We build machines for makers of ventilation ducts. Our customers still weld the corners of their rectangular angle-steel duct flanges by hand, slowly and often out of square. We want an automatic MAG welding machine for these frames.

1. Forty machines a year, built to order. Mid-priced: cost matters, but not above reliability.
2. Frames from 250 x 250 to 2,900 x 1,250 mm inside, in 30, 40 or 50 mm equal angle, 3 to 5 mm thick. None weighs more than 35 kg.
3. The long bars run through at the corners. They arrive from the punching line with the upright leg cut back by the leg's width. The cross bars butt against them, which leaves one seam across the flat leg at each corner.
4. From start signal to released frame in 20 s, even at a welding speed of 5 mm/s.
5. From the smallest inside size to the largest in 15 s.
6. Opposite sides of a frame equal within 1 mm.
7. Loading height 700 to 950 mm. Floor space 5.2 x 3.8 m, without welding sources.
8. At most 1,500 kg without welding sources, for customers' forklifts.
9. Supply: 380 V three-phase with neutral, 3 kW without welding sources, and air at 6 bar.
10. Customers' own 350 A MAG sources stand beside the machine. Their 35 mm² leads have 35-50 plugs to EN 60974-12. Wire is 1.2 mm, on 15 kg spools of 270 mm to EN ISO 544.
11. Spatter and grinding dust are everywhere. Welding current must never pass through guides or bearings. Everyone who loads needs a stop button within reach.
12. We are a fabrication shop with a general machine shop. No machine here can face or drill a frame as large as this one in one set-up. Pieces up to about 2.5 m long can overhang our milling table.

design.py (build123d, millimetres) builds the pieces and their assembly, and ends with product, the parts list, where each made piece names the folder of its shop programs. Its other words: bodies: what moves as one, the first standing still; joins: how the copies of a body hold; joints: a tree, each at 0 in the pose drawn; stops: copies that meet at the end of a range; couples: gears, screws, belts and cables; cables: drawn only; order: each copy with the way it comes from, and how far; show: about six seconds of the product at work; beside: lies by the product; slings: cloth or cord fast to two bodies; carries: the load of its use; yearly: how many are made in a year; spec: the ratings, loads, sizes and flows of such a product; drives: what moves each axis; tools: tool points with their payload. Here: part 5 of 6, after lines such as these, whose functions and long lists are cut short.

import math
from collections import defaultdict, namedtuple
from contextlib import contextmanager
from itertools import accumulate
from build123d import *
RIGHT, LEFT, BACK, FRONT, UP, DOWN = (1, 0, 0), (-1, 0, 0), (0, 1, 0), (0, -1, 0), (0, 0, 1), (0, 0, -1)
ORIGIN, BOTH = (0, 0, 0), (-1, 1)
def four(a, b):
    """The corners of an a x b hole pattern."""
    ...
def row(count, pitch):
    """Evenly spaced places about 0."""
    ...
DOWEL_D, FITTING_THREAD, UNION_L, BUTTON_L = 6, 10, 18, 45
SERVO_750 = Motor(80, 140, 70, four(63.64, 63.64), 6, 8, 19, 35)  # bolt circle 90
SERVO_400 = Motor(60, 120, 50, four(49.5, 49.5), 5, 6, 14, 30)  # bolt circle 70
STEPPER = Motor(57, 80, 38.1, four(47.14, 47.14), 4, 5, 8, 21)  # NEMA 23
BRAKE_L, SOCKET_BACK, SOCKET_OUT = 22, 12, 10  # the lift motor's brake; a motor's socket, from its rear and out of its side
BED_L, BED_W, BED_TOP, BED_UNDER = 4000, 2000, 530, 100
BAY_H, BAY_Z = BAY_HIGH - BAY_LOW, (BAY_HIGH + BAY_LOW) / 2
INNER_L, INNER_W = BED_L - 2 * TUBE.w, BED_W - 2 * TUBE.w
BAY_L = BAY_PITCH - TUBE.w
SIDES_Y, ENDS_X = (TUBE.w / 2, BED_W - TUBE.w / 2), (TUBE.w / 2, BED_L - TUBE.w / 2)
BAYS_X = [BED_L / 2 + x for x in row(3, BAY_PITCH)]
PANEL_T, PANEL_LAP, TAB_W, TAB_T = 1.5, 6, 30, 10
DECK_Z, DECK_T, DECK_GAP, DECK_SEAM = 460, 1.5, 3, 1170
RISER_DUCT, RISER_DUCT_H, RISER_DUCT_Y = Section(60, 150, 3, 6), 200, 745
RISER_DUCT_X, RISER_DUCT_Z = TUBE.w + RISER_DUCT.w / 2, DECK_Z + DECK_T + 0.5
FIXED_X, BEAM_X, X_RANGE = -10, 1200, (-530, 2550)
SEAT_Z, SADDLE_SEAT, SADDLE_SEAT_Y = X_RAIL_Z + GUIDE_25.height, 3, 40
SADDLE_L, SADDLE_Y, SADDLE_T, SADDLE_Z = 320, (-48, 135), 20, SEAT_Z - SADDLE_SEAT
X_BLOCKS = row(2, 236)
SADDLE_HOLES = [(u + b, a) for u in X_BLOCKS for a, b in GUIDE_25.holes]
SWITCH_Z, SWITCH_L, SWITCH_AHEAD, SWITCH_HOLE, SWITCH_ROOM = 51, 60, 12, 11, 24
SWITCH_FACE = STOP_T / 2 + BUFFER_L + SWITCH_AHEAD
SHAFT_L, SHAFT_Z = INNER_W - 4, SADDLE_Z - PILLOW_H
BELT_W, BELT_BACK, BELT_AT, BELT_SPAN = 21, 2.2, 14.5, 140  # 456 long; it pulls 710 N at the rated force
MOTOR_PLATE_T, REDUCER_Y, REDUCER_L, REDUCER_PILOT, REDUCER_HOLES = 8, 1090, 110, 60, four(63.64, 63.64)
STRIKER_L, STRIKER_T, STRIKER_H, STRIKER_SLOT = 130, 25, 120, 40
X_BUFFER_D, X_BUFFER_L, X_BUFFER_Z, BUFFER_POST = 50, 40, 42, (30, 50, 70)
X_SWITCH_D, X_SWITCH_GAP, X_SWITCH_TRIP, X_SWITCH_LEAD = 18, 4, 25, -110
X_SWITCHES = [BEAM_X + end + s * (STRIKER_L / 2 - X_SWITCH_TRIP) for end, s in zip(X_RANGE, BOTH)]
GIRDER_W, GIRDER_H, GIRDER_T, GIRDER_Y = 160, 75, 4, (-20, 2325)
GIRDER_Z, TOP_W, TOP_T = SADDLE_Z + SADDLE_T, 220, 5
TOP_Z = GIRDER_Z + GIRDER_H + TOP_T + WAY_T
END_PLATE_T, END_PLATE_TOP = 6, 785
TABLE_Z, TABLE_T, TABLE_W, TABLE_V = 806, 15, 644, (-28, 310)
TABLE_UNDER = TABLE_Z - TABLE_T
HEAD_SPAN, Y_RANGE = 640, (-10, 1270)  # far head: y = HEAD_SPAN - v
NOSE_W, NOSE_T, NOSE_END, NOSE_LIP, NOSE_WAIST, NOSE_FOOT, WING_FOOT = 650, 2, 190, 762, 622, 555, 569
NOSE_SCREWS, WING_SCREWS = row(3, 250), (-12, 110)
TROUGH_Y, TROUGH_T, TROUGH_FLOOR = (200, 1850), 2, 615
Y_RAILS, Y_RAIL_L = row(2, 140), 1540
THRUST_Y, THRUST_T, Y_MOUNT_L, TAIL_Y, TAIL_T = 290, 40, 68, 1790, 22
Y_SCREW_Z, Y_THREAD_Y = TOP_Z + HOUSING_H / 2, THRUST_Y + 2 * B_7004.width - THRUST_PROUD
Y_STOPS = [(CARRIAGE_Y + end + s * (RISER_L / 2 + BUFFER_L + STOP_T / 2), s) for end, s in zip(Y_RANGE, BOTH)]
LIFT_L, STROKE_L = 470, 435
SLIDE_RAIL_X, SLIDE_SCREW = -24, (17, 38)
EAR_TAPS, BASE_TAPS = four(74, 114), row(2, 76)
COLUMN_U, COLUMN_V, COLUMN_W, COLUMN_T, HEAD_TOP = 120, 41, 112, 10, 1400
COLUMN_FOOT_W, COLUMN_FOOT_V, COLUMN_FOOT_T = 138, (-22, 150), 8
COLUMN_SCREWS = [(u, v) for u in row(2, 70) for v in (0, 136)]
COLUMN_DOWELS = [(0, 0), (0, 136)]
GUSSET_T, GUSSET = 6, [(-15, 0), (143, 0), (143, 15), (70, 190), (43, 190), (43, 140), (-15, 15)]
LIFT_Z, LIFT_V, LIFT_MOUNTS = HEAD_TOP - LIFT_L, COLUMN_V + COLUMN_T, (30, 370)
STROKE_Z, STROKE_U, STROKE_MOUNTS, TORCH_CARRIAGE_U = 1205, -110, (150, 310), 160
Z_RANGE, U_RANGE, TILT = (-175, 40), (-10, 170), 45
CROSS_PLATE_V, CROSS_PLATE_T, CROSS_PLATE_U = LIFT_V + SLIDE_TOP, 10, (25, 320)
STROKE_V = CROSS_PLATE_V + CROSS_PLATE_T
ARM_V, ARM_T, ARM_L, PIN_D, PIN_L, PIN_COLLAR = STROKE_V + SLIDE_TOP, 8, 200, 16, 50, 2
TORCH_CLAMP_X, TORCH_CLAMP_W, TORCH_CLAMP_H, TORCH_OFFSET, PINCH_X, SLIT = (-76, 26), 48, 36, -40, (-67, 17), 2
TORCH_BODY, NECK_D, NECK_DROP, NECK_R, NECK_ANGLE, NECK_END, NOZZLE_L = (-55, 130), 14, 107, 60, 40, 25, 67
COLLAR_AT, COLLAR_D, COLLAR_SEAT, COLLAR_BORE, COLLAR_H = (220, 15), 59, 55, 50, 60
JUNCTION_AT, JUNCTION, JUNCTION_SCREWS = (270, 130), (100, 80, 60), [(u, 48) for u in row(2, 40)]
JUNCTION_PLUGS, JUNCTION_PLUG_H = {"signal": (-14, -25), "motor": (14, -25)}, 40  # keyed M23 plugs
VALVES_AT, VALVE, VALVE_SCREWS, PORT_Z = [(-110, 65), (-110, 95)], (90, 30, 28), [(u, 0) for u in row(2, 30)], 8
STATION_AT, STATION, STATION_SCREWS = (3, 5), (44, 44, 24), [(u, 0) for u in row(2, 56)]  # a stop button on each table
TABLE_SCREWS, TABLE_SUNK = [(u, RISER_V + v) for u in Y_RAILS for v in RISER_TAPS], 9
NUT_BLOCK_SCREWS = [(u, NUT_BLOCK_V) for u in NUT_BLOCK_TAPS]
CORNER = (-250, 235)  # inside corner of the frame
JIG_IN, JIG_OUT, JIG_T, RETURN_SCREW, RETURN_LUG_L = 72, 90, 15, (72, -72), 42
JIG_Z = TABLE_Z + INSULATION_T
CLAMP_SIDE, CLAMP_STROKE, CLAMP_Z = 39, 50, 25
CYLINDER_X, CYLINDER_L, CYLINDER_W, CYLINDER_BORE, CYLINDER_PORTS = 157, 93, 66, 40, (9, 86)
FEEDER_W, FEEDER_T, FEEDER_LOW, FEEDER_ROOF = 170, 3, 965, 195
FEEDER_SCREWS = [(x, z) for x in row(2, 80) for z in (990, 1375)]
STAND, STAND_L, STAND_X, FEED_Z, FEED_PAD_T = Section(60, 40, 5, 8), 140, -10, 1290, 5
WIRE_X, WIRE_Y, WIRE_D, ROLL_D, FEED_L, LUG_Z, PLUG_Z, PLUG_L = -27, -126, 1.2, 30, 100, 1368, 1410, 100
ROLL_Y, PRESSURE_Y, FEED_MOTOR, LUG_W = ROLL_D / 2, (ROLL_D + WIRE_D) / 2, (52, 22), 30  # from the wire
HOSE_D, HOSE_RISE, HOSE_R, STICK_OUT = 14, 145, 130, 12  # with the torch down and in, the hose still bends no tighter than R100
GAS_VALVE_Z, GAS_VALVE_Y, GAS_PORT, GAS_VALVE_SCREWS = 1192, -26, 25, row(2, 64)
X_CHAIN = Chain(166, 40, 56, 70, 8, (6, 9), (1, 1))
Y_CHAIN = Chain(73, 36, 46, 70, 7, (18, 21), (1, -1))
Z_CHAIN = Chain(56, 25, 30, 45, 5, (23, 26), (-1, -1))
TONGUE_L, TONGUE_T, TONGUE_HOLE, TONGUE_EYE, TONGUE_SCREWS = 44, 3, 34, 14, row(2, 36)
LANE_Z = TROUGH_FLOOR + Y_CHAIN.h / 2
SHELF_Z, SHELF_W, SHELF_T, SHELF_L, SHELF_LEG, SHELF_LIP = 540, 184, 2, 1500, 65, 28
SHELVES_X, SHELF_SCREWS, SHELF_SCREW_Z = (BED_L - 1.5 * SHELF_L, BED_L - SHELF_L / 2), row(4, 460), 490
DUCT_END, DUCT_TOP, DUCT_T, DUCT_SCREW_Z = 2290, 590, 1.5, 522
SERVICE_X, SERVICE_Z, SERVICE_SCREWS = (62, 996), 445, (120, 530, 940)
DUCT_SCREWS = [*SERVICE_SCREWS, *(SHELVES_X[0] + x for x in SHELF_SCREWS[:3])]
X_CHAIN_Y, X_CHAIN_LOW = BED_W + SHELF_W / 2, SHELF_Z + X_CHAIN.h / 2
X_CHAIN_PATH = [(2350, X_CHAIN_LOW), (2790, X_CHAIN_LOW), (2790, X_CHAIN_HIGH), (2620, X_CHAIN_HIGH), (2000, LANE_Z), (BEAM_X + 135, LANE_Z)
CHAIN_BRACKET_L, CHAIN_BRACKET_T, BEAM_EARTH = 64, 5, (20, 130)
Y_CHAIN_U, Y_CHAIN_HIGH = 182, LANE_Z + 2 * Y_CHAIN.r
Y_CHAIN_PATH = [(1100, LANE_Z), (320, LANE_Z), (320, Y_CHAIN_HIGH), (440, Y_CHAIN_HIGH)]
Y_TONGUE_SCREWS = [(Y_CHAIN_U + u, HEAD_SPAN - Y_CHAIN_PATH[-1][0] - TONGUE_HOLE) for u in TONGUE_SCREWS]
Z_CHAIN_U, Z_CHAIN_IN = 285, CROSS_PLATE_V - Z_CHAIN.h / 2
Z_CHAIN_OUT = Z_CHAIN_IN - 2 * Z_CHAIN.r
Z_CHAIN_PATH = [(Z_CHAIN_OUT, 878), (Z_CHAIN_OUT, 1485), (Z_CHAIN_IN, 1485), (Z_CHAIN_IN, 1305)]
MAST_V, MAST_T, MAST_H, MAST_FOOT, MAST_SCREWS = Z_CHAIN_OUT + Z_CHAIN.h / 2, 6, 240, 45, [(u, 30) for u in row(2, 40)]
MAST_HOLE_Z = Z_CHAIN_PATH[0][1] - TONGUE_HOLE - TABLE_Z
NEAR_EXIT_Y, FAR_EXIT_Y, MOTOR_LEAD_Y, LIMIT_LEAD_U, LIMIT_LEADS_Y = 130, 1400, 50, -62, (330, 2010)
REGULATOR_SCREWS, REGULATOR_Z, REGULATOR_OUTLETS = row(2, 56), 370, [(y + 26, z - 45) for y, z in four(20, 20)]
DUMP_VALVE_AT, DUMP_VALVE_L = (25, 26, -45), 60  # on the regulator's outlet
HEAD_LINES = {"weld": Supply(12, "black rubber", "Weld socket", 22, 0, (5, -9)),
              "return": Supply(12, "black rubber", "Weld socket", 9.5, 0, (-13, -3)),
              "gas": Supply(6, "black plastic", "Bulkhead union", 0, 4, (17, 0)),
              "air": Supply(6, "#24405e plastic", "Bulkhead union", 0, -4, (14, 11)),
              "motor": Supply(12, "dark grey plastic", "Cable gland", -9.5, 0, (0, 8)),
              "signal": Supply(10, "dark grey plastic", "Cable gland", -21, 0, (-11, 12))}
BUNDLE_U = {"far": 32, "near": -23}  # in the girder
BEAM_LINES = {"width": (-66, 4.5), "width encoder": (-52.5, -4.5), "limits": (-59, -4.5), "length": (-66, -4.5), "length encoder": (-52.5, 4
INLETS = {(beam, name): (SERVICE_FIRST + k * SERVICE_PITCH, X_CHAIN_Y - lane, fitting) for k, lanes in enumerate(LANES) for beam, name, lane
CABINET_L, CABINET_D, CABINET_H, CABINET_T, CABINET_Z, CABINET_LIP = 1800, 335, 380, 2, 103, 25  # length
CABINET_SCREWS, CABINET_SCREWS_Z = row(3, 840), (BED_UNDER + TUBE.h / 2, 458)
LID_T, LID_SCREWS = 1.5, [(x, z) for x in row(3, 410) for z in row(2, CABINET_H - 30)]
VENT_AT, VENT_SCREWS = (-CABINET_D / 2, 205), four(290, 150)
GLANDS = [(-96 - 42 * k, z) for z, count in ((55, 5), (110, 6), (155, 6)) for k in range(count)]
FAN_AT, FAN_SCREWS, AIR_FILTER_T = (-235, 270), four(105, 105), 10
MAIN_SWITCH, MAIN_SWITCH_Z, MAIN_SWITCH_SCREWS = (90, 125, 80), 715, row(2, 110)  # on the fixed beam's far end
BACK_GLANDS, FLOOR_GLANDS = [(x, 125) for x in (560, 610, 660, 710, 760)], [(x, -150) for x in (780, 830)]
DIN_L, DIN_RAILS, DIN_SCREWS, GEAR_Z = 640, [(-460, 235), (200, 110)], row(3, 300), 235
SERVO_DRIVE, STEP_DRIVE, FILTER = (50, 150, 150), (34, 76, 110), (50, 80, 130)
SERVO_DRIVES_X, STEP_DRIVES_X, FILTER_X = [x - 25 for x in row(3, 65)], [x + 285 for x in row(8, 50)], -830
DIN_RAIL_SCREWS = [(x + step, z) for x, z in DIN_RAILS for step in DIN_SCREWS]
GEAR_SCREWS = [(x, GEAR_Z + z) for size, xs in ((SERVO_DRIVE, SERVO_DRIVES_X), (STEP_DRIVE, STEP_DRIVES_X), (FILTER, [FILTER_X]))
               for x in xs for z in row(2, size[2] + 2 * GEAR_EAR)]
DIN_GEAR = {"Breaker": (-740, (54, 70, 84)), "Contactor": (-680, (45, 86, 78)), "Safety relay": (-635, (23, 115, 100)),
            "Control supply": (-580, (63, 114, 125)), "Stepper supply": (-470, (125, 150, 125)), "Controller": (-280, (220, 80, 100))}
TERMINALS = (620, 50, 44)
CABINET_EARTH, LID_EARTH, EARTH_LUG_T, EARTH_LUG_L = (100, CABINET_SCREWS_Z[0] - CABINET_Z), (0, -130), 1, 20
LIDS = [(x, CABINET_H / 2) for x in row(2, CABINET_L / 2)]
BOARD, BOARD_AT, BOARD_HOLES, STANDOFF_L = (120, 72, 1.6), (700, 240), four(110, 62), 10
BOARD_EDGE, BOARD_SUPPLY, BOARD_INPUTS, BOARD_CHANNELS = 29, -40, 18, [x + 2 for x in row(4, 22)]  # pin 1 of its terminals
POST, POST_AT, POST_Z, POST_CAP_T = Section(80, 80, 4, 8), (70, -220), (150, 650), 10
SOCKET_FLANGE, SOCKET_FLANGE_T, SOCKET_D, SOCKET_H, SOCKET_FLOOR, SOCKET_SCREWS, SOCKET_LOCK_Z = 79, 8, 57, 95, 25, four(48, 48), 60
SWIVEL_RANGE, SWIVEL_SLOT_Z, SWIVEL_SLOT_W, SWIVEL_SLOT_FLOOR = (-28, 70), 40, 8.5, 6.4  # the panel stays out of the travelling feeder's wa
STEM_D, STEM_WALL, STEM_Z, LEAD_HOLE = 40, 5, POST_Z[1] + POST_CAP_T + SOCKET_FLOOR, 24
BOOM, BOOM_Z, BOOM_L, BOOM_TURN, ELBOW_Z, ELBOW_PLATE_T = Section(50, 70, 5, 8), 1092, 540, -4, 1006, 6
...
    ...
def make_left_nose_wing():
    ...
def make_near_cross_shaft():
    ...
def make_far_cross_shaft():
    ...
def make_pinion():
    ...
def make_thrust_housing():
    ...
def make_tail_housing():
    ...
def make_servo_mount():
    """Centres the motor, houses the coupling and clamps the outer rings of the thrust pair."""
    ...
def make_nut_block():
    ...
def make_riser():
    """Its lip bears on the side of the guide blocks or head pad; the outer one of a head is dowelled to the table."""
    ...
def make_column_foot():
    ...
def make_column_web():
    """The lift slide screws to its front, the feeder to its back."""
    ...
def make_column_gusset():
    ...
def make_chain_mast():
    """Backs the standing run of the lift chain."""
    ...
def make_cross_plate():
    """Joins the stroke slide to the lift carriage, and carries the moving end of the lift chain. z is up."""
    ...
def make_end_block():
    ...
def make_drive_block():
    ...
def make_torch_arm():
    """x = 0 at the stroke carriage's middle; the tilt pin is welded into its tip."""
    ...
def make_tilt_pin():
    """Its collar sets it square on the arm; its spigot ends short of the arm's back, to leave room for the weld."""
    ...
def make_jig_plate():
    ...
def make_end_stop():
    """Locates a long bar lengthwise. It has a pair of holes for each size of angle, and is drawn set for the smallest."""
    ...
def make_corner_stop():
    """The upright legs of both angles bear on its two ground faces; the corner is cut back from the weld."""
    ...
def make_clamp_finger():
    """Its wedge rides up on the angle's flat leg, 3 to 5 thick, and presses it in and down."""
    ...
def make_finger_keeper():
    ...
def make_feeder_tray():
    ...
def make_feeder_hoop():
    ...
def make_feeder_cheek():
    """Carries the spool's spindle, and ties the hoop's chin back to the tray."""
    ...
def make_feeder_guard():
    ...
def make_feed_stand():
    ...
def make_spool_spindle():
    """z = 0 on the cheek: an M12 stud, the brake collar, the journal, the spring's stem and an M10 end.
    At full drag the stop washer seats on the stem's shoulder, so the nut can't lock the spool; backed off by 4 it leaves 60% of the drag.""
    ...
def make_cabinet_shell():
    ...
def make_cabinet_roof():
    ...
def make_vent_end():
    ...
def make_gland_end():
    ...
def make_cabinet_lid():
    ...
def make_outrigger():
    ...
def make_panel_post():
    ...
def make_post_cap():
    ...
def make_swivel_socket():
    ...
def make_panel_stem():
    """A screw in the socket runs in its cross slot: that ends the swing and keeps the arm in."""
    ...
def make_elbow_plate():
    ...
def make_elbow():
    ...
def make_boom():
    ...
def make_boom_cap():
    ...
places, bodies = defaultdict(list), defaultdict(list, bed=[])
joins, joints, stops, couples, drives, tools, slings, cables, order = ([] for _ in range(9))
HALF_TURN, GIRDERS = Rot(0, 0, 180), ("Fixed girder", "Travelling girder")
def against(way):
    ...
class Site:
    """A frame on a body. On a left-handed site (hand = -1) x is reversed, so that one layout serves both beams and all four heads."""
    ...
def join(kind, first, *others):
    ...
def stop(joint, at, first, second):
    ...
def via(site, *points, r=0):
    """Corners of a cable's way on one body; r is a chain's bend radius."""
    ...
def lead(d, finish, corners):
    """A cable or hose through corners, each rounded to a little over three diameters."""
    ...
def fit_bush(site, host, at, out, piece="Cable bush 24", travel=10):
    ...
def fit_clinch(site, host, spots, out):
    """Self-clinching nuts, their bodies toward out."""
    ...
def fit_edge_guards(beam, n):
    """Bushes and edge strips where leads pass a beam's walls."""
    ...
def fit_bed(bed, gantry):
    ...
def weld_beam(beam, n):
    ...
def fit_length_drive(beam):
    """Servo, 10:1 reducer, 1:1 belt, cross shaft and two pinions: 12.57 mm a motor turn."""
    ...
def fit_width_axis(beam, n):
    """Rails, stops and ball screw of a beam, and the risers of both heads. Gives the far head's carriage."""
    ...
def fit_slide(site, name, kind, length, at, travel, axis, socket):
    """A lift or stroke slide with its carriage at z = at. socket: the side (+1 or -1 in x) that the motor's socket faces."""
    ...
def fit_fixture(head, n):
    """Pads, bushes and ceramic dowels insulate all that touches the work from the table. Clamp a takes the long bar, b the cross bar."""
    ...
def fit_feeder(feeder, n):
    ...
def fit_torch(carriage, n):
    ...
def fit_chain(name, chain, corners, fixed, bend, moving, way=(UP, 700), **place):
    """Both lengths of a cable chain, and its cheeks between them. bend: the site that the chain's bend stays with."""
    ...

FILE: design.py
def fit_head(head, n):
    """Table, fixture, column, both slides, torch and wire feeder of one corner."""
    table = head.put("Right table" if head.hand > 0 else "Left table", (0, 0, TABLE_Z))
    head.screw("Cap screw M8x20", at_z(TABLE_Z - TABLE_SUNK, TABLE_SCREWS + NUT_BLOCK_SCREWS * (n % 2 == 0)))
    join("glue", head.put("Cable collar", (*COLLAR_AT, TABLE_Z)), table)
    fit_fixture(head, n)
    mast = head.put("Chain mast", (Z_CHAIN_U, MAST_V, TABLE_Z))
    fit_bush(head, mast, (Z_CHAIN_U, MAST_V + MAST_T, TABLE_Z + MAST_HOLE_Z), BACK, "Cable bush 16")
    head.screw("Cap screw M6x16", at_z(TABLE_Z + MAST_T, about((Z_CHAIN_U, MAST_V), MAST_SCREWS)))
    head.put("Junction box", (*JUNCTION_AT, TABLE_Z))
    head.screw("Button screw M4x10", at_z(TABLE_Z + 3, about(JUNCTION_AT, JUNCTION_SCREWS)))
    column = head.sub((COLUMN_U, 0, 0))
    with head.aside(f"column {n}"):
        foot, web = column.put("Column foot", (0, 0, TABLE_Z)), column.put("Column web", (0, COLUMN_V, 0))
        gussets = column.put("Column gusset", [(x, 0, TABLE_Z + COLUMN_FOOT_T) for x in row(2, COLUMN_W + GUSSET_T)], travel=600)
        join("weld", foot, web, *gussets)
        join("weld", web, *gussets)
    join("press", foot, *column.put("Dowel 6x20", at_z(TABLE_Z + COLUMN_FOOT_T - 20, COLUMN_DOWELS)))
    column.screw("Cap screw M8x20", at_z(TABLE_Z + COLUMN_FOOT_T, COLUMN_SCREWS))
    with head.aside(f"lift slide {n}", travel=600):
        lift = fit_slide(column.sub((0, LIFT_V, LIFT_Z)), f"lift {n}", "Lift", LIFT_L, STROKE_Z - LIFT_Z, Z_RANGE, UP, head.hand)
        lift = head.on(lift.body)
        with head.aside(f"stroke slide {n}", BACK):
            along = lift.sub((STROKE_U, STROKE_V, STROKE_Z), RIGHT, DOWN)
            stroke = head.on(fit_slide(along, f"stroke {n}", "Stroke", STROKE_L, TORCH_CARRIAGE_U - STROKE_U, U_RANGE, DOWN, head.hand).body)
            lift.put("Cross plate", (0, CROSS_PLATE_V + CROSS_PLATE_T / 2, STROKE_Z), come=FRONT, turn_over=HALF_TURN)
            lift.screw("Cap screw M6x20", [(STROKE_U + u, CROSS_PLATE_V, STROKE_Z + z) for u in STROKE_MOUNTS for z in BASE_TAPS], FRONT)
        lift.screw("Cap screw M5x20", at_y(STROKE_V, about((COLUMN_U, STROKE_Z), EAR_TAPS)), BACK)
        tilt = fit_torch(stroke, n)
    column.screw("Sunk screw M6x20", [(x, COLUMN_V, LIFT_Z + z) for x in BASE_TAPS for z in LIFT_MOUNTS], FRONT)
    fit_chain("Lift", Z_CHAIN, flipped(Z_CHAIN_PATH), head, head, lift, spots=(Z_CHAIN_U, 0, 0), z=LEFT, x=FRONT)
    for site, (v, z) in ((head, Z_CHAIN_PATH[0]), (lift, Z_CHAIN_PATH[-1])):
        site.screw("Button screw M4x10", [(Z_CHAIN_U + u, v + Z_CHAIN.h / 2 - TONGUE_T, z - TONGUE_HOLE) for u in TONGUE_SCREWS], FRONT)
    feeder = column.sub((0, COLUMN_V, 0))
    with feeder.aside(f"feeder frame {n}", FRONT):
        fit_works = fit_feeder(feeder, n)
    feeder.screw("Button screw M6x12", at_y(-FEEDER_T, FEEDER_SCREWS), FRONT)
    fit_works()
    wire_head(head, lift, tilt, n)


def fit_beam(beam, n):
    """Everything that a beam carries. Gives the sites of its near and far head."""
    carriage = fit_width_axis(beam, n)
    near, far = beam, Site(carriage.body, beam.frame * Pos(0, HEAD_SPAN) * HALF_TURN, -beam.hand)
    fit_chain("Width", Y_CHAIN, flipped(Y_CHAIN_PATH), beam, beam, carriage, spots=(Y_CHAIN_U, 0, 0), z=LEFT, x=FRONT)
    beam.screw("Button screw M4x8", [(Y_CHAIN_U + u, Y_CHAIN_PATH[0][0] + TONGUE_HOLE, TROUGH_FLOOR + TONGUE_T) for u in TONGUE_SCREWS])
    with beam.aside(f"nose {n}", travel=300):
        front = beam.put("Nose plate", (0, TABLE_V[0], 0))
        join("weld", front, beam.put("Right nose wing", come=BACK), beam.put("Left nose wing", come=BACK))
    fit_head(near, 2 * n - 1)
    fit_head(far, 2 * n)
    far.screw("Button screw M4x10", at_z(TABLE_UNDER - TONGUE_T, Y_TONGUE_SCREWS), DOWN)
    beam.screw("Button screw M5x12", [(u, TABLE_V[0] - NOSE_T, TABLE_Z - TABLE_T / 2) for u in NOSE_SCREWS], FRONT)
    for s in BOTH:
        beam.screw("Button screw M5x10", [(s * (SADDLE_L / 2 + NOSE_T), SIDES_Y[0] + y, SADDLE_Z + SADDLE_T / 2) for y in WING_SCREWS], (s, 0, 0))
    return {"near": near, "far": far}


def fit_through(site, piece, nut, spots, out, wall):
    """Fittings in a sheet, each drawn up by its nut from behind."""
    for spot in spots:
        site.put(piece, spot, z=out, come=out, travel=50)
        site.put(nut, tuple(Vector(spot) - Vector(out) * wall), z=against(out), come=against(out), travel=50)


def fit_far_side(bed, gantry):
    """Service box, chain shelves, main chain, duct cover and air set."""
    side = bed.sub((0, BED_W, 0))
    with side.aside("service box", BACK, 400):
        trough = side.put("Service box")
        for x, s in zip(SERVICE_X, BOTH):
            join("weld", trough, side.put("Service end", (x + s * SHELF_T / 2, 0, 0), come=(s, 0, 0)))
        fit_clinch(side, trough, [(x, SHELF_W - SHELF_T, DUCT_SCREW_Z) for x in SERVICE_SCREWS], FRONT)
        for piece, nut in (("Bulkhead union", "Union nut"), ("Cable gland", "Gland nut"), ("Weld socket", "Socket cap")):
            fit_through(bed, piece, nut, at_z(SERVICE_Z, inlets(piece)), DOWN, SHELF_T)
    with side.aside("chain shelf", BACK, 400):
        shelf = side.put("Chain shelf", (SHELVES_X[0], 0, SHELF_Z))
        fit_clinch(side, shelf, [(x, SHELF_W - SHELF_T, DUCT_SCREW_Z) for x in DUCT_SCREWS if x > SERVICE_X[1]], FRONT)
        fit_clinch(bed, shelf, [(X_CHAIN_PATH[0][0] - TONGUE_HOLE, X_CHAIN_Y + y, SHELF_Z - SHELF_T) for y in TONGUE_SCREWS], DOWN)
    side.put("Chain shelf", (SHELVES_X[1], 0, SHELF_Z), come=BACK, travel=400)
    along = [*SERVICE_SCREWS, *(x + step for x in SHELVES_X for step in SHELF_SCREWS)]
    side.screw("Button screw M5x10", [(x, SHELF_T, SHELF_SCREW_Z) for x in along], BACK)
    fit_chain("Length", X_CHAIN, X_CHAIN_PATH, bed, gantry, gantry, spots=(0, X_CHAIN_Y, 0), z=FRONT, way=(RIGHT, 50, (0, 0, 400)))
    for site, (x, z) in ((bed, X_CHAIN_PATH[0]), (gantry, X_CHAIN_PATH[-1])):
        site.screw("Button screw M4x8", [(x - TONGUE_HOLE, X_CHAIN_Y + y, z - X_CHAIN.h / 2 + TONGUE_T) for y in TONGUE_SCREWS])
    earth = gantry.sub((BEAM_X + GIRDER_W / 2 + BEAM_EARTH[0], X_CHAIN_Y + BEAM_EARTH[1], LANE_Z - X_CHAIN.h / 2), x=FRONT)
    earth.put("Earth lug", come=BACK)
    earth.screw("Button screw M5x10", (0, 0, EARTH_LUG_T))
    for cover in ("Service cover", "Duct cover"):
        side.put(cover, come=BACK, travel=400)
    side.screw("Button screw M4x6", [(x, SHELF_W + DUCT_T, DUCT_SCREW_Z) for x in DUCT_SCREWS], BACK)
    air = side.sub((ENDS_X[0], 0, REGULATOR_Z))
    with air.aside("air set", BACK):
        air.put("Air regulator")
        air.put("Dump valve", DUMP_VALVE_AT, come=RIGHT)
    side.screw("Button screw M5x10", [(ENDS_X[0] + x, 3, REGULATOR_Z) for x in REGULATOR_SCREWS], BACK)


def fit_cabinet(box):
    far_end, inside, holes = -CABINET_L / 2, -CABINET_T, about(BOARD_AT, BOARD_HOLES)
    with box.aside("cabinet", FRONT, 400):
        shell, roof = box.put("Cabinet shell"), box.put("Cabinet roof")
        fit_clinch(box, shell, at_y(0, GEAR_SCREWS + DIN_RAIL_SCREWS), BACK)
        join("press", shell, *box.put("Standoff", at_y(0, holes), z=FRONT, come=BACK, travel=20))
        for k, lip in enumerate((shell, roof)):
            fit_clinch(box, lip, [spot for lid in LIDS for spot in at_y(CABINET_T - CABINET_D, about(lid, LID_SCREWS[k::2]))], BACK)
        ends = box.put("Vent end", (CABINET_L / 2 - CABINET_T, 0, 0), come=RIGHT), box.put("Gland end", (far_end, 0, 0), come=LEFT)
        join("weld", shell, roof, *ends)
        join("weld", roof, *ends)
        for spots, out in ((at_x(far_end, GLANDS), LEFT), (at_y(0, BACK_GLANDS), BACK), (at_z(0, FLOOR_GLANDS), DOWN)):
            fit_through(box, "Cable gland", "Gland nut", spots, out, CABINET_T)
        box.put("Fan", (far_end + CABINET_T, *FAN_AT), z=RIGHT, come=FRONT, travel=200)
        box.put("Intake filter", (far_end, *FAN_AT), z=LEFT, come=LEFT)
        box.screw("Cap screw M4x20", at_x(far_end - AIR_FILTER_T, about(FAN_AT, FAN_SCREWS)), LEFT)
        box.put("Outlet filter", (-far_end - CABINET_T, *VENT_AT), z=LEFT, come=FRONT, travel=CABINET_D)
        box.screw("Button screw M4x10", at_x(-far_end, about(VENT_AT, VENT_SCREWS)), RIGHT)
    box.screw("Button screw M5x10", [(x, inside, z - CABINET_Z) for x in CABINET_SCREWS for z in CABINET_SCREWS_Z], FRONT)
    box.screw("Earth lug", at_y(inside, [CABINET_EARTH]), FRONT)
    box.screw("Button screw M5x10", at_y(inside - EARTH_LUG_T, [CABINET_EARTH]), FRONT)  # its thread earths the bed too
    rails = box.put("Top hat rail", at_y(inside, DIN_RAILS), come=FRONT, travel=CABINET_D)
    box.screw("Button screw M4x6", at_y(inside - 1, DIN_RAIL_SCREWS), FRONT)
    for piece, xs in (("Servo drive", SERVO_DRIVES_X), ("Stepper drive", STEP_DRIVES_X), ("Mains filter", [FILTER_X])):
        box.put(piece, [(x, inside, GEAR_Z) for x in xs], come=FRONT, travel=CABINET_D)
    box.screw("Button screw M4x6", at_y(inside - 2, GEAR_SCREWS), FRONT)
    for piece, (x, _) in DIN_GEAR.items():
        join("snap", box.put(piece, (x, inside, GEAR_Z), come=FRONT, travel=CABINET_D), rails[0])
    join("snap", box.put("Terminal row", at_y(inside, DIN_RAILS)[1], come=FRONT, travel=CABINET_D), rails[1])
    box.put("Relay board", (BOARD_AT[0], inside - STANDOFF_L, BOARD_AT[1]), z=FRONT, come=FRONT, travel=CABINET_D)
    box.screw("Cap screw M3x6", at_y(inside - STANDOFF_L - BOARD[2], holes), FRONT)
    for k, at in enumerate(at_y(-CABINET_D, LIDS), 1):
        lid = box.sub(at, FRONT)
        with lid.aside(f"cabinet lid {k}"):
            lid.put("Cabinet lid")
            lid.screw("Button screw M5x10", (*LID_EARTH, LID_T))
            lid.screw("Earth lug", (*LID_EARTH, 0), DOWN)
            lid.screw("Lock nut M5", (*LID_EARTH, -EARTH_LUG_T), DOWN)
    box.screw("Button screw M4x6", [spot for lid in LIDS for spot in at_y(-CABINET_D - LID_T, about(lid, LID_SCREWS))], FRONT)


def fit_panel_arm(bed):
    """Gives the sites of the swinging arm and of the panel box on it."""
    post, cap_top = bed.sub((*POST_AT, 0)), POST_Z[1] + POST_CAP_T
    post.put("Swivel socket", (0, 0, cap_top))
    post.screw("Cap screw M6x16", at_z(cap_top + SOCKET_FLANGE_T, SOCKET_SCREWS))
    arm = post.joint("panel swivel", "hinge", (0, 0, STEM_Z), UP, range=list(SWIVEL_RANGE), holds_by=["Swivel screw-1", "Panel stem-1"])
    arm = arm.sub(ORIGIN, x=tuple(Vector(RIGHT).rotate(Axis.Z, BOOM_TURN)))
    with arm.aside("panel arm", travel=80):
        stem = arm.put("Panel stem", (0, 0, STEM_Z), x=tuple(Vector(BACK).rotate(Axis.Z, -BOOM_TURN - sum(SWIVEL_RANGE) / 2)))
        seat_plate = arm.put("Elbow plate", (0, 0, ELBOW_Z - ELBOW_PLATE_T))
        elbow, boom = arm.put("Elbow", (0, 0, BOOM_Z)), arm.put("Boom", (0, 0, BOOM_Z), z=BACK, x=LEFT)
        join("weld", seat_plate, stem, elbow)
        join("weld", boom, elbow, arm.put("Boom cap", (0, -BOOM_L, BOOM_Z), z=FRONT, come=FRONT))
        fit_bush(arm, seat_plate, (0, 0, ELBOW_Z - ELBOW_PLATE_T), DOWN, travel=ELBOW_Z - STEM_Z + 10)
        fit_bush(arm, boom, (0, -DESK_AT, BOOM_Z + BOOM.h / 2), UP)
    post.screw("Swivel screw", (0, STEM_D / 2 + 12, cap_top + SOCKET_LOCK_Z), BACK)
    pin = post.screw("Cap screw M8x16", (0, SOCKET_D / 2, cap_top + SWIVEL_SLOT_Z), BACK)
    for end in SWIVEL_RANGE:
        stop(arm.body, end, stem, pin)
    floor = BOOM_Z + BOOM.h / 2 + NECK_RING_H
    arm.put("Neck ring", (0, -DESK_AT, floor - NECK_RING_H))
    wall = DESK_INSET + DESK_PLAY / 2
    desk = arm.sub((0, -DESK_AT, floor - wall + DESK_H / 2), x=tuple(Vector(RIGHT).rotate(Axis.Z, DESK_TURN)))
    fit_bush(desk, desk.put("Desk floor", (0, 0, wall - DESK_H / 2)), (0, 0, wall + DESK_WALL - DESK_H / 2), UP)
    arm.screw("Cap screw M5x40", [(0, y - DESK_AT, floor + DESK_WALL) for y in DESK_SCREWS])
    with desk.aside("panel box", BACK):
        desk.put("Desk back", (0, DESK_D / 2, 0), z=BACK)
        for (x, z), inward in zip(DESK_CORNERS, (RIGHT, DOWN, UP, LEFT)):
            desk.put("Desk corner", (x, 0, z), z=FRONT, x=inward, come=FRONT)
        desk.screw("Button screw M4x10", at_y(DESK_D / 2 + DESK_FACE_T, DESK_CORNERS), BACK)
        desk.put("Desk roof", (0, 0, DESK_H / 2 - wall), z=DOWN, come=FRONT)
        for s in BOTH:
            desk.put("Desk side", (s * (DESK_W / 2 - wall), 0, 0), z=(-s, 0, 0), x=UP, come=FRONT)
    face = desk.sub((0, -DESK_D / 2, 0), FRONT)
    with face.aside("panel front"):
        face.put("Desk front")
        face.put("Touch screen", (0, SCREEN_Z, DESK_FACE_T))
        face.screw("Button screw M4x8", at_z(0, about((0, SCREEN_Z), SCREEN_SCREWS)), DOWN)
        fit_through(face, "Push button", "Button nut", at_z(DESK_FACE_T, BUTTONS[:2]), UP, DESK_FACE_T)
        fit_through(face, "Stop button", "Button nut", at_z(DESK_FACE_T, BUTTONS[2:]), UP, DESK_FACE_T)
    face.screw("Button screw M4x10", at_z(DESK_FACE_T, DESK_CORNERS))
    return arm, desk


def close_bed(bed):
    for y, out in ((0, FRONT), (BED_W, BACK)):
        bed.put("Side panel", [(x, y, BAY_Z) for x in BAYS_X], z=out, come=out, travel=30)
        corners = [p for x in BAYS_X for p in about((x, BAY_Z), four(BAY_L - TAB_W, BAY_H - TAB_W))]
        bed.screw("Button screw M5x10", at_y(y + out[1] * PANEL_T, corners), out)
    bed.put("End panel", (BED_L, BED_W / 2, BAY_Z), z=RIGHT, come=RIGHT, travel=30)
    bed.screw("Button screw M5x10", at_x(BED_L + PANEL_T, about((BED_W / 2, BAY_Z), four(INNER_W - TAB_W, BAY_H - TAB_W))), RIGHT)


# ================================================================ cables and hoses
BLACK, GREY, SERVO_LEAD, AIR = "black rubber", "dark grey plastic", "#c8641e plastic", HEAD_LINES["air"].finish
EARTH, ENCODER_LEAD = "#7fae2a plastic", "#1f5a38 plastic"


def feeder_u(head, x):
    """The feeder is the same on both hands: u of a place at its x."""
    return COLUMN_U + head.hand * x


def wire_head(head, lift, tilt, n):
    """From the junction box to motors, valves and stop button; air to the cylinders; gas and wire to the torch."""
    (box_u, box_v), box_top = JUNCTION_AT, TABLE_Z + JUNCTION[2]
    box_front, wire_v, port_z = box_v - JUNCTION[1] / 2, COLUMN_V + WIRE_Y, TABLE_Z + PORT_Z
    socket = STEPPER.flange / 2 + SOCKET_OUT
    v, z, motor_u = LIFT_V + SLIDE_SCREW[1], HEAD_TOP + STEPPER.length + BRAKE_L - SOCKET_BACK, feeder_u(head, SLIDE_SCREW[0])
    box_side = box_u - JUNCTION[0] / 2
    lead(8, BLACK, via(head, (box_side, v + 12, box_top - 20), (box_side - 27, v + 12, box_top - 20), (box_side - 16, v, z), (motor_u + socket, v, z)))
    u, v, z = STROKE_U + STROKE_L + STEPPER.length - SOCKET_BACK, STROKE_V + SLIDE_SCREW[1], STROKE_Z - head.hand * SLIDE_SCREW[0] - socket
    lead(7, BLACK, via(head, (Z_CHAIN_U, box_front, TABLE_Z + MAST_HOLE_Z), (Z_CHAIN_U, Z_CHAIN_OUT, TABLE_Z + MAST_HOLE_Z))
         + via(head, *at_x(Z_CHAIN_U, Z_CHAIN_PATH[1:3]), r=Z_CHAIN.r)
         + via(lift, (Z_CHAIN_U, Z_CHAIN_IN, z - 26), (u, Z_CHAIN_IN, z - 26), (u, v, z - 26), (u, v, z)))
    motor = (feeder_u(head, WIRE_X + FEED_MOTOR[0]) + 30, wire_v - 80, FEED_Z + FEED_MOTOR[1])
    for u, (to_u, to_v, z) in ((box_u - 26, motor), (box_u - 32, (COLUMN_U + 14, COLUMN_V - 55, GAS_VALVE_Z))):
        lead(5, BLACK, via(head, (u, box_front, box_top - 20), (u, box_front - 30, box_top - 20), (u, box_front - 30, z), (u, to_v, z), (to_u, to_v, z)))
    gas_u, gas_v, wire_u = COLUMN_U - 64, COLUMN_V + GAS_VALVE_Y, feeder_u(head, WIRE_X)
    lead(6, BLACK, via(head, (COLUMN_U - GAS_PORT, gas_v, GAS_VALVE_Z), (gas_u, gas_v, GAS_VALVE_Z), (gas_u, gas_v, LUG_Z), (gas_u, wire_v, LUG_Z),
                       (wire_u - LUG_W / 2, wire_v, LUG_Z)))
    torch_u = TORCH_CARRIAGE_U - ARM_L + TORCH_OFFSET
    crown = PLUG_Z + PLUG_L + HOSE_RISE
    lead(HOSE_D, BLACK, via(head, (wire_u, wire_v, PLUG_Z + PLUG_L), (wire_u, wire_v, crown), r=HOSE_R)
         + via(head.on(f"stroke {n}"), (torch_u, CORNER[1], crown), r=HOSE_R) + via(tilt, (torch_u, CORNER[1], STROKE_Z + TORCH_BODY[1])))
    cables[-1]["through"][-3][0] = head.body  # the hose's crown stays with the head, its falling leg goes with the torch
    ((valve_u, valve_v), (_, second_v)), (front, rear) = VALVES_AT, (CYLINDER_X + port for port in CYLINDER_PORTS)
    side_u, side_v = CORNER[0] - CLAMP_SIDE + CYLINDER_W / 2, CORNER[1] + CLAMP_SIDE - CYLINDER_W / 2
    inner, outer, back = valve_u - VALVE[0] / 2, valve_u + VALVE[0] / 2, second_v + VALVE[1] / 2
    for run in ([(inner, CORNER[1] - front), (side_u, CORNER[1] - front)],
                [(inner, valve_v - 6), (inner - 40, valve_v - 6), (inner - 40, CORNER[1] - rear), (side_u, CORNER[1] - rear)],
                [(CORNER[0] + front, back), (CORNER[0] + front, side_v)],
                [(outer - 8, back), (outer - 8, back + 40), (CORNER[0] + rear, back + 40), (CORNER[0] + rear, side_v)]):
        lead(6, AIR, via(head, *at_z(port_z, run)))
    behind = box_v + JUNCTION[1] / 2
    for k, run in enumerate(([(outer, second_v + 6)], [(outer, valve_v + 6)], [])):
        u, v, start = 2 + 5 * k, behind + 50 - 5 * k, box_u + 36 - 5 * k
        end = run[0][1] if run else STATION_AT[1] + STATION[1] / 2
        lead(4, GREY, via(head, *at_z(port_z, [(start, behind), (start, v), (u, v), (u, end), *run])))
    lead(4, GREY, via(head, *at_z(port_z, [(box_u + 42, behind), (box_u + 42, side_v + 20), (CORNER[0] + CYLINDER_X + CYLINDER_L, side_v + 20)])))
    middle = CYLINDER_X + CYLINDER_L / 2
    lead(4, GREY, via(head, *at_z(port_z + 10, [(CORNER[0] + middle, side_v), (CORNER[0] + middle, CORNER[1] - middle), (side_u, CORNER[1] - middle)])))


def above_collar(head, kind, u, v):
    """A head's line from its place in the collar to what it feeds."""
    if kind in JUNCTION_PLUGS:
        plug, top = about(JUNCTION_AT, [JUNCTION_PLUGS[kind]])[0], TABLE_Z + JUNCTION[2] + JUNCTION_PLUG_H
        return via(head, (u, v, top + 42), (*plug, top + 42), (*plug, top))
    lug_u, lug_v = about(CORNER, [RETURN_SCREW])[0]
    wire_v, lug_z, port_z, over = COLUMN_V + WIRE_Y, JIG_Z + JIG_T + 7, TABLE_Z + PORT_Z, TABLE_Z + COLLAR_H + 45
    behind, inlet = JUNCTION_AT[1] + JUNCTION[1] / 2 + 30, VALVES_AT[0][1] - 6
    return via(head, *{
        "weld": [(u, v, LUG_Z), (u, wire_v, LUG_Z), (feeder_u(head, WIRE_X) + LUG_W / 2, wire_v, LUG_Z)],
        "return": [(u, v, over), (u, lug_v, over), (u, lug_v, lug_z), (lug_u + RETURN_LUG_L, lug_v, lug_z)],
        "gas": [(u, v, GAS_VALVE_Z), (COLUMN_U + GAS_PORT, v, GAS_VALVE_Z)],
        "air": [(u, v, over - 20), (u, behind, over - 20), (u, behind, port_z), (22, behind, port_z), (22, inlet, port_z),
                (VALVES_AT[0][0] + VALVE[0] / 2, inlet, port_z)]}[kind])


def to_girder(bed, beam, n, name, lane, level):
    """From its fitting in the service box into a girder: through the duct's end to the fixed one, through the chain to the other."""
    x, y, fitting = INLETS[n, name]
    start = [] if fitting == "Cable gland" else via(bed, (x, y, SERVICE_Z + FITTING_THREAD))
    if n == 1:
        z = SHELF_Z + 12 + level
        return start + via(bed, (x, y, z)) + via(beam, (lane, y, z), (lane, y, LANE_Z + level))
    chain = [(cx + level, y, cz + (level if cz > X_CHAIN_LOW else -level)) for cx, cz in X_CHAIN_PATH]
    gantry = bed.on(beam.body)
    return start + via(bed, (x, y, X_CHAIN_LOW - level)) + via(gantry, *chain[1:5], r=X_CHAIN.r + level) + via(beam, (lane, y, LANE_Z + level))

def wire_machine(bed, beams, heads, box, arm, desk):
    terminals = iter(DIN_RAILS[1][0] + x for x in row(23, 26))
    terminal_y, terminal_z = -CABINET_T - TERMINALS[1], DIN_RAILS[1][1]
    glands = iter(GLANDS)

    def from_end():
        """From a terminal out through the next gland of the cabinet's far end. Gives that gland's x and z on the bed too."""
        (y, z), x = next(glands), next(terminals)
        gland = box.point((0, y, z))
        ramp = [(-300, y, terminal_z), (-500, y, z)] * (z != terminal_z)
        return via(box, (x, terminal_y, terminal_z), (x, y, terminal_z), *ramp), gland.X, gland.Z

    def from_back(x, z):
        at = next(terminals)
        return via(box, (at, terminal_y, terminal_z), (at, -130, terminal_z), (x, -130, z))

    def from_floor(x, y):
        at = next(terminals)
        return via(box, (at, terminal_y, terminal_z), (at, y, terminal_z), (x, y, terminal_z))

    def trunk(beam, n, name, lane, level):
        x, y, fitting = INLETS[n, name]
        if fitting != "Cable gland":
            return to_girder(bed, beam, n, name, lane, level)
        start, gland_x, gland_z = from_end()
        return start + via(bed, (gland_x, y, gland_z), (x, y, gland_z)) + to_girder(bed, beam, n, name, lane, level)

    def up_the_riser(beam, gland, side, lane, level):
        at, x, y, z = box.point((gland[0], 0, gland[1])), RISER_DUCT_X + level, RISER_DUCT_Y + side, LANE_Z + level
        return (from_back(*gland) + via(bed, (x, at.Y, at.Z), (x, y, at.Z), (x, y, z))
                + via(beam, (lane + 20, y, z), (lane + 20, y - 50, z), (lane, y - 120, z)))

    outlets, dump_x = iter(REGULATOR_OUTLETS), ENDS_X[0] + DUMP_VALVE_AT[0]
    for n, (beam, pair) in enumerate(zip(beams, heads), 1):
        for end, head in pair.items():
            for kind, line in HEAD_LINES.items():
                lane, lane_z, (u, v) = BUNDLE_U[end] + line.lane, LANE_Z + line.level, about(COLLAR_AT, [line.spot])[0]
                if end == "near":
                    y, z = NEAR_EXIT_Y + line.lane, lane_z + 100
                    way = via(beam, (lane, y, lane_z), (130 - line.level, y, lane_z), (130 - line.level, y, z), (u, v, z))
                else:
                    chain_u, bend, high = Y_CHAIN_U + line.lane, Y_CHAIN_PATH[1][0] + line.level, Y_CHAIN_HIGH - line.level
                    way = (via(beam, (lane, FAR_EXIT_Y + 45, lane_z), (chain_u, FAR_EXIT_Y - 100, lane_z))
                           + via(beam, (chain_u, bend, lane_z), (chain_u, bend, high), r=Y_CHAIN.r - line.level)
                           + via(beam.on(head.body), (chain_u, Y_CHAIN_PATH[-1][0] + 40, high)) + via(head, (u, v, TABLE_UNDER - 42)))
                lead(line.d, line.finish, trunk(beam, n, (end, kind), lane, line.level) + way + above_collar(head, kind, u, v))
            (x, y, _), (dy, dz) = INLETS[n, (end, "air")], next(outlets)
            start = (dump_x + DUMP_VALVE_L, BED_W + dy, REGULATOR_Z + dz)
            lead(6, AIR, via(bed, start, (x - 100, *start[1:]), (x - 40, y, start[2]), (x, y, start[2]), (x, y, SERVICE_Z - UNION_L)))
        if n == 1:
            start = {name: up_the_riser(beam, gland, side, *BEAM_LINES[name]) for name, gland, side in zip(BEAM_LINES, BACK_GLANDS, (0, 4, -4))}
        else:
            start = {name: trunk(beam, n, name, *place) for name, place in BEAM_LINES.items()}

        def in_lane(name, y):
            return BEAM_LINES[name][0], y, LANE_Z + BEAM_LINES[name][1]

        socket_y, socket_z = THRUST_Y - Y_MOUNT_L - SERVO_400.length + SOCKET_BACK, Y_SCREW_Z + SERVO_400.flange / 2 + SOCKET_OUT
        over = TABLE_UNDER - 4.2
        for name, d, finish, u in (("width", 8, SERVO_LEAD, -3.5), ("width encoder", 6, ENCODER_LEAD, 4)):
            lead(d, finish, start[name] + via(beam, in_lane(name, 300), (u, 180, LANE_Z + 14), (u, MOTOR_LEAD_Y, LANE_Z + 14),
                                              (u, MOTOR_LEAD_Y, over), (u, socket_y, over), (u, socket_y, socket_z)))
        tails = [(Y_RAILS[0], y + s * (SWITCH_L - SWITCH_FACE), TOP_Z + SWITCH_Z) for y, s in Y_STOPS]
        (near_y, far_y), u, z = LIMIT_LEADS_Y, LIMIT_LEAD_U, TOP_Z + SWITCH_Z
        lead(6, GREY, start["limits"] + via(beam, in_lane("limits", near_y + 100), (u, near_y - 2.2, LANE_Z), (u, near_y - 2.2, z), tails[0]))
        low = LANE_Z - 14
        lead(4, GREY, via(beam, tails[0], (u, near_y + 3.2, z), (u, near_y + 3.2, low), (u + 10, near_y + 80, low), (u + 10, far_y - 80, low),
                          (u, far_y, low), (u, far_y, z), tails[1]))
        if n == 2:
            u, y = -BELT_SPAN - SERVO_750.flange / 2 - SOCKET_OUT, REDUCER_Y + REDUCER_L + SERVO_750.length - SOCKET_BACK
            for name, d, finish, side in (("length", 8, SERVO_LEAD, -3.5), ("length encoder", 6, ENCODER_LEAD, 4)):
                turn = in_lane(name, FAR_EXIT_Y)
                lead(d, finish, start[name] + via(beam, turn, (u - 30, *turn[1:]), (u - 30, y, SHAFT_Z + side), (u, y, SHAFT_Z + side)))
            (lane, level), u, z = BEAM_LINES["earth"], GIRDER_W / 2 + BEAM_EARTH[0], LANE_Z - X_CHAIN.h / 2 + 5
            lead(6, EARTH, start["earth"][:-1] + via(beam, (u, X_CHAIN_Y - lane, LANE_Z + level), (u, X_CHAIN_Y + BEAM_EARTH[1] - EARTH_LUG_L, z)))
    for x, gland in zip(X_SWITCHES, BACK_GLANDS[3:]):
        at, y, z = box.point((gland[0], 0, gland[1])), BED_W / 2 + X_SWITCH_LEAD, DECK_Z + X_BUFFER_Z
        lead(6, GREY, from_back(*gland) + via(bed, (x, at.Y, at.Z), (x, at.Y, at.Z + 50), (x, y, at.Z + 50), (x, y, z),
                                              (x, (BED_W - STRIKER_T) / 2 - X_SWITCH_GAP - SWITCH_L, z)))
    start, x, z = from_end()
    lead(12, GREY, start + via(bed, (x, BED_W - 10, z)))  # goes on to the welding sources' feeder sockets
    start, x, z = from_end()
    coil_x, coil_y = dump_x + DUMP_VALVE_L / 2, BED_W + DUMP_VALVE_AT[1] + 12
    lead(6, GREY, start + via(bed, (x, coil_y + 40, z), (coil_x, coil_y + 40, z), (coil_x, coil_y + 40, REGULATOR_Z), (coil_x, coil_y, REGULATOR_Z)))
    at = box.point((*FLOOR_GLANDS[0], 0))
    back_of_screen = (0, SCREEN_D - DESK_D / 2 - DESK_FACE_T, SCREEN_Z)
    lead(8, GREY, from_floor(*FLOOR_GLANDS[0]) + via(bed, (at.X, at.Y, 45), (at.X, POST_AT[1], 45), (*POST_AT, 45))
         + via(arm, (0, 0, BOOM_Z), (0, -DESK_AT, BOOM_Z)) + via(desk, (0, 0, SCREEN_Z), back_of_screen))
    for x, z in BUTTONS:
        lead(4, GREY, via(desk, (x, BUTTON_L - DESK_D / 2 - DESK_FACE_T, z), (x, 20, z), (x, 20, SCREEN_Z - 40), (x, back_of_screen[1], SCREEN_Z - 40)))
    at = box.point((*FLOOR_GLANDS[1], 0))
    lead(7, BLACK, from_floor(*FLOOR_GLANDS[1]) + via(bed, (at.X, at.Y, 8), (at.X, PEDAL_AT[1] + 55, 8), (PEDAL_AT[0] - PEDAL_W / 2, PEDAL_AT[1] + 55, 8)))

    # Mains to the main switch, and from there through the cabinet's last gland to the filter
    (y, z), far_end, depth = next(glands), -CABINET_L / 2, -CABINET_T - 25
    switch_y, switch_z, gland = GIRDER_Y[1] + END_PLATE_T + MAIN_SWITCH[2] / 2, MAIN_SWITCH_Z - MAIN_SWITCH[1] / 2, box.point((far_end, y, z))
    inlet = (FILTER_X, -CABINET_T - FILTER[1], GEAR_Z - 40)
    lead(12, BLACK, via(bed, (FIXED_X + 20, switch_y + 120, 6), (FIXED_X + 20, switch_y, 6), (FIXED_X + 20, switch_y, switch_z)))
    lead(12, BLACK, via(bed, (FIXED_X - 20, switch_y, switch_z), (FIXED_X - 20, switch_y, gland.Z), (gland.X, switch_y, gland.Z))
         + via(box, (FILTER_X, y, z), (FILTER_X, inlet[1] - 50, inlet[2]), inlet))
    # Inside the cabinet: earth, from unit to unit along the top, and from each drive down to its terminals
    first, under, lug = DIN_RAILS[1][0] - TERMINALS[0] / 2 + 10, terminal_z - TERMINALS[2] / 2, 3.6
    lead(4, EARTH, via(box, (FILTER_X, depth, GEAR_Z - FILTER[2] / 2), (FILTER_X, depth, 20), (first, depth, 20), (first, depth, under)))
    studs = [(CABINET_EARTH[0], -CABINET_T - lug, CABINET_EARTH[1]), *at_y(lug - CABINET_D, about(LID_EARTH, LIDS))]
    for k, (x, y, z) in enumerate(studs, 1):
        end, loop = first + 10 * k, x + 120
        lead(4, EARTH, via(box, (x + EARTH_LUG_L, y, z), (loop, y, z), (loop, -CABINET_D / 2, 20), (end, -CABINET_D / 2, 20), (end, depth, 20), (end, depth, under)))
    units = [(FILTER_X, FILTER), *DIN_GEAR.values(), *((x, SERVO_DRIVE) for x in SERVO_DRIVES_X), *((x, STEP_DRIVE) for x in STEP_DRIVES_X)]
    for (x, size), (next_x, next_size) in zip(units, units[1:]):
        z = GEAR_Z + max(size[2], next_size[2]) / 2 + 20
        lead(5, GREY, via(box, (x + 3, depth, GEAR_Z + size[2] / 2), (x + 3, depth, z), (next_x - 3, depth, z), (next_x - 3, depth, GEAR_Z + next_size[2] / 2)))
    for x, size in units[-len(SERVO_DRIVES_X) - len(STEP_DRIVES_X):]:
        lead(8, GREY, via(box, (x, depth, GEAR_Z - size[2] / 2), (x, depth, terminal_z + TERMINALS[2] / 2)))
    ends = [DIN_RAILS[1][0] + x for x in row(2, TERMINALS[0])]
    for z, name in zip(row(3, 12), ("Safety relay", "Control supply", "Controller")):
        x, size = DIN_GEAR[name]
        lead(8, GREY, via(box, (x, depth, GEAR_Z - size[2] / 2), (x, depth, terminal_z + z), (ends[0], depth, terminal_z + z)))
    card = box.sub((BOARD_AT[0], -CABINET_T - STANDOFF_L - BOARD[2] - 4, BOARD_AT[1]))
    row_end, row_z, mouth = ends[1] - BOARD_AT[0], terminal_z - BOARD_AT[1], BOARD_EDGE + 4
    for k, x in enumerate(BOARD_CHANNELS):
        lead(5, GREY, via(card, *at_y(0, [(row_end, row_z - 6 * k), (x + 2.5, row_z - 6 * k), (x + 2.5, -mouth)])))
    for k, x in enumerate((BOARD_SUPPLY - 2.5, BOARD_INPUTS - 10), 1):
        side, over = -BOARD[0] / 2 - 8 * k, mouth + 12 + 8 * k
        lead(5, GREY, via(card, *at_y(0, [(row_end, row_z + 6 * k), (side, row_z + 6 * k), (side, over), (x, over), (x, mouth)])))
    (x, size), (fan_y, fan_z) = DIN_GEAR["Control supply"], FAN_AT
    fan_x, z = far_end + CABINET_T + 12, fan_z + 85
    lead(4, GREY, via(box, (x, -55, GEAR_Z + size[2] / 2), (x, -55, z), (fan_x, fan_y, z), (fan_x, fan_y, fan_z + 60)))


def fit_machine():
    bed = Site("bed")
    gantry = bed.joint("length", "slide", (BEAM_X, SIDES_Y[0], SADDLE_Z), RIGHT, range=list(X_RANGE))
    buffers = fit_bed(bed, gantry)
    close_bed(bed)
    beams = [Site("bed", Pos(FIXED_X, 0, 0), -1), Site(gantry.body, Pos(BEAM_X, 0, 0))]
    for n, beam in enumerate(beams, 1):
        if n == 1:
            for seat_name, dowel in zip(("Beam seat-1", "Beam seat-2"), beam.put("Dowel 6x20", [(X_BLOCKS[0], y, SEAT_Z - 10) for y in SIDES_Y])):
                join("press", dowel, seat_name)
        with beam.aside(f"beam {n}", travel=300):
            with beam.aside(f"beam weldment {n}"):
                weld_beam(beam, n)
            fit_edge_guards(beam, n)
            if n == 2:
                fit_length_drive(beam)
        beam.screw("Cap screw M8x30", [(u, y + v, GIRDER_Z) for y in SIDES_Y for u, v in SADDLE_HOLES if n == 2 or u < 0])
    for end, buffer in zip(X_RANGE, buffers):
        stop("length", end, "Striker-1", buffer)
    fit_far_side(bed, gantry)
    box = bed.sub((0, BED_W / 2, CABINET_Z), x=FRONT)
    fit_cabinet(box)
    heads = [fit_beam(beam, n) for n, beam in enumerate(beams, 1)]
    isolator = bed.sub((FIXED_X, GIRDER_Y[1] + END_PLATE_T, MAIN_SWITCH_Z), BACK)
    isolator.put("Main switch")
    isolator.screw("Button screw M5x10", [(x, 0, 4) for x in MAIN_SWITCH_SCREWS])
    arm, desk = fit_panel_arm(bed)
    bed.put("Foot switch", (*PEDAL_AT, 0), come=FRONT)
    wire_machine(bed, beams, heads, box, arm, desk)


def every(joint, value, letter=""):
    """The same move for that joint of all four heads; of the clamps, for those with that letter."""
    return {j["name"]: value for j in joints if j["name"].rstrip("1234ab ") == joint and j["name"].endswith(letter)}


def copies(piece, shape):
    return [place * shape for place in places[piece]]


fit_machine()

if __name__ == "__main__":
    assembly = Compound(children=[
        *copies("Near top rail", make_near_top_rail()),  # Near top rail
        *copies("Far top rail", make_far_top_rail()),  # Far top rail
        *copies("Bottom rail", make_bottom_rail()),  # Bottom rail
        *copies("End rail", make_end_rail()),  # End rail
        *copies("Upper cabinet rail", make_upper_cabinet_rail()),  # Upper cabinet rail
        *copies("Lower cabinet rail", make_lower_cabinet_rail()),  # Lower cabinet rail
        *copies("Leg", make_leg()),  # Leg
        *copies("Stub leg", make_stub_leg()),  # Stub leg
        *copies("Bay post", make_bay_post()),  # Bay post
        *copies("Cross member", make_cross_member()),  # Cross member
        *copies("Deck bearer", make_deck_bearer()),  # Deck bearer
        *copies("Middle bearer", make_middle_bearer()),  # Middle bearer
        *copies("Deck ledge", make_deck_ledge()),  # Deck ledge
        *copies("Rail cap", make_rail_cap()),  # Rail cap
        *copies("Foot plate", make_foot_plate()),  # Foot plate
        *copies("Panel tab", make_panel_tab()),  # Panel tab
        *copies("Rail pad", make_rail_pad()),  # Rail pad
        *copies("Buffer post", make_buffer_post()),  # Buffer post
        *copies("Switch bracket", make_switch_bracket()),  # Switch bracket
        *copies("Beam seat", make_beam_seat()),  # Beam seat
        *copies("Outrigger", make_outrigger()),  # Outrigger
        *copies("Panel post", make_panel_post()),  # Panel post
        *copies("Post cap", make_post_cap()),  # Post cap
        *copies("Left deck", make_left_deck()),  # Left deck
        *copies("Middle deck", make_middle_deck()),  # Middle deck
        *copies("Right deck", make_right_deck()),  # Right deck
        *copies("Chain shelf", make_chain_shelf()),  # Chain shelf
        *copies("Side panel", make_side_panel()),  # Side panel
        *copies("End panel", make_end_panel()),  # End panel
        *copies("Service box", make_service_box()),  # Service box
        *copies("Service end", make_service_end()),  # Service end
        *copies("Service cover", make_service_cover()),  # Service cover
        *copies("Duct cover", make_duct_cover()),  # Duct cover
        *copies("Belt guard", make_belt_guard()),  # Belt guard
        *copies("Trough", make_trough()),  # Trough
        *copies("Trough end", make_trough_end()),  # Trough end
        *copies("Nose plate", make_nose_plate()),  # Nose plate
        *copies("Right nose wing", make_right_nose_wing()),  # Right nose wing
        *copies("Left nose wing", make_left_nose_wing()),  # Left nose wing
        *copies("Cabinet shell", make_cabinet_shell()),  # Cabinet shell
        *copies("Cabinet roof", make_cabinet_roof()),  # Cabinet roof
        *copies("Vent end", make_vent_end()),  # Vent end
        *copies("Gland end", make_gland_end()),  # Gland end
        *copies("Cabinet lid", make_cabinet_lid()),  # Cabinet lid
        *copies("Riser duct", make_riser_duct()),  # Riser duct
        *copies("Riser duct cap", make_riser_duct_cap()),  # Riser duct cap
        *copies("Fixed girder", make_fixed_girder()),  # Fixed girder
        *copies("Travelling girder", make_travelling_girder()),  # Travelling girder
        *copies("Diaphragm", make_diaphragm()),  # Diaphragm
        *copies("Top plate", make_top_plate()),  # Top plate
        *copies("Way pad", make_way_pad()),  # Way pad
        *copies("Thrust pad", make_thrust_pad()),  # Thrust pad
        *copies("Tail pad", make_tail_pad()),  # Tail pad
        *copies("Saddle", make_saddle()),  # Saddle
        *copies("Pillow pad", make_pillow_pad()),  # Pillow pad
        *copies("Motor plate", make_motor_plate()),  # Motor plate
        *copies("Striker", make_striker()),  # Striker
        *copies("Pinion guard", make_pinion_guard()),  # Pinion guard
        *copies("Pinion pan", make_pinion_pan()),  # Pinion pan
        *copies("Belt guard end", make_belt_guard_end()),  # Belt guard end
        *copies("Belt guard angle", make_belt_guard_angle()),  # Belt guard angle
        *copies("Chain bracket", make_chain_bracket()),  # Chain bracket
        *copies("Beam end plate", make_beam_end_plate()),  # Beam end plate
        *copies("Head pad", make_head_pad()),  # Head pad
        *copies("Chain mast", make_chain_mast()),  # Chain mast
        *copies("Swivel socket", make_swivel_socket()),  # Swivel socket
        *copies("Panel stem", make_panel_stem()),  # Panel stem
        *copies("Elbow plate", make_elbow_plate()),  # Elbow plate
        *copies("Elbow", make_elbow()),  # Elbow
        *copies("Boom", make_boom()),  # Boom
        *copies("Boom cap", make_boom_cap()),  # Boom cap
        *copies("Column foot", make_column_foot()),  # Column foot
        *copies("Column web", make_column_web()),  # Column web
        *copies("Column gusset", make_column_gusset()),  # Column gusset
        *copies("Feeder tray", make_feeder_tray()),  # Feeder tray
        *copies("Feeder hoop", make_feeder_hoop()),  # Feeder hoop
        *copies("Feeder cheek", make_feeder_cheek()),  # Feeder cheek
        *copies("Feeder guard", make_feeder_guard()),  # Feeder guard
        *copies("Feed stand", make_feed_stand()),  # Feed stand
        *copies("Stop block", make_stop_block()),  # Stop block
        *copies("Jig plate", make_jig_plate()),  # Jig plate
        *copies("End stop", make_end_stop()),  # End stop
        *copies("Finger keeper", make_finger_keeper()),  # Finger keeper
        *copies("Torch arm", make_torch_arm()),  # Torch arm
        *copies("Tilt pin", make_tilt_pin()),  # Tilt pin
        *copies("Near cross shaft", make_near_cross_shaft()),  # Near cross shaft
        *copies("Far cross shaft", make_far_cross_shaft()),  # Far cross shaft
        *copies("Pinion", make_pinion()),  # Pinion
        *copies("Spool spindle", make_spool_spindle()),  # Spool spindle
        *copies("Corner stop", make_corner_stop()),  # Corner stop
        *copies("Clamp finger", make_clamp_finger()),  # Clamp finger
        *copies("Thrust housing", make_thrust_housing()),  # Thrust housing
        *copies("Tail housing", make_tail_housing()),  # Tail housing
        *copies("Servo mount", make_servo_mount()),  # Servo mount
        *copies("Nut block", make_nut_block()),  # Nut block
        *copies("Riser", make_riser()),  # Riser
        *copies("Cross plate", make_cross_plate()),  # Cross plate
        *copies("End block", make_end_block()),  # End block
        *copies("Drive block", make_drive_block()),  # Drive block
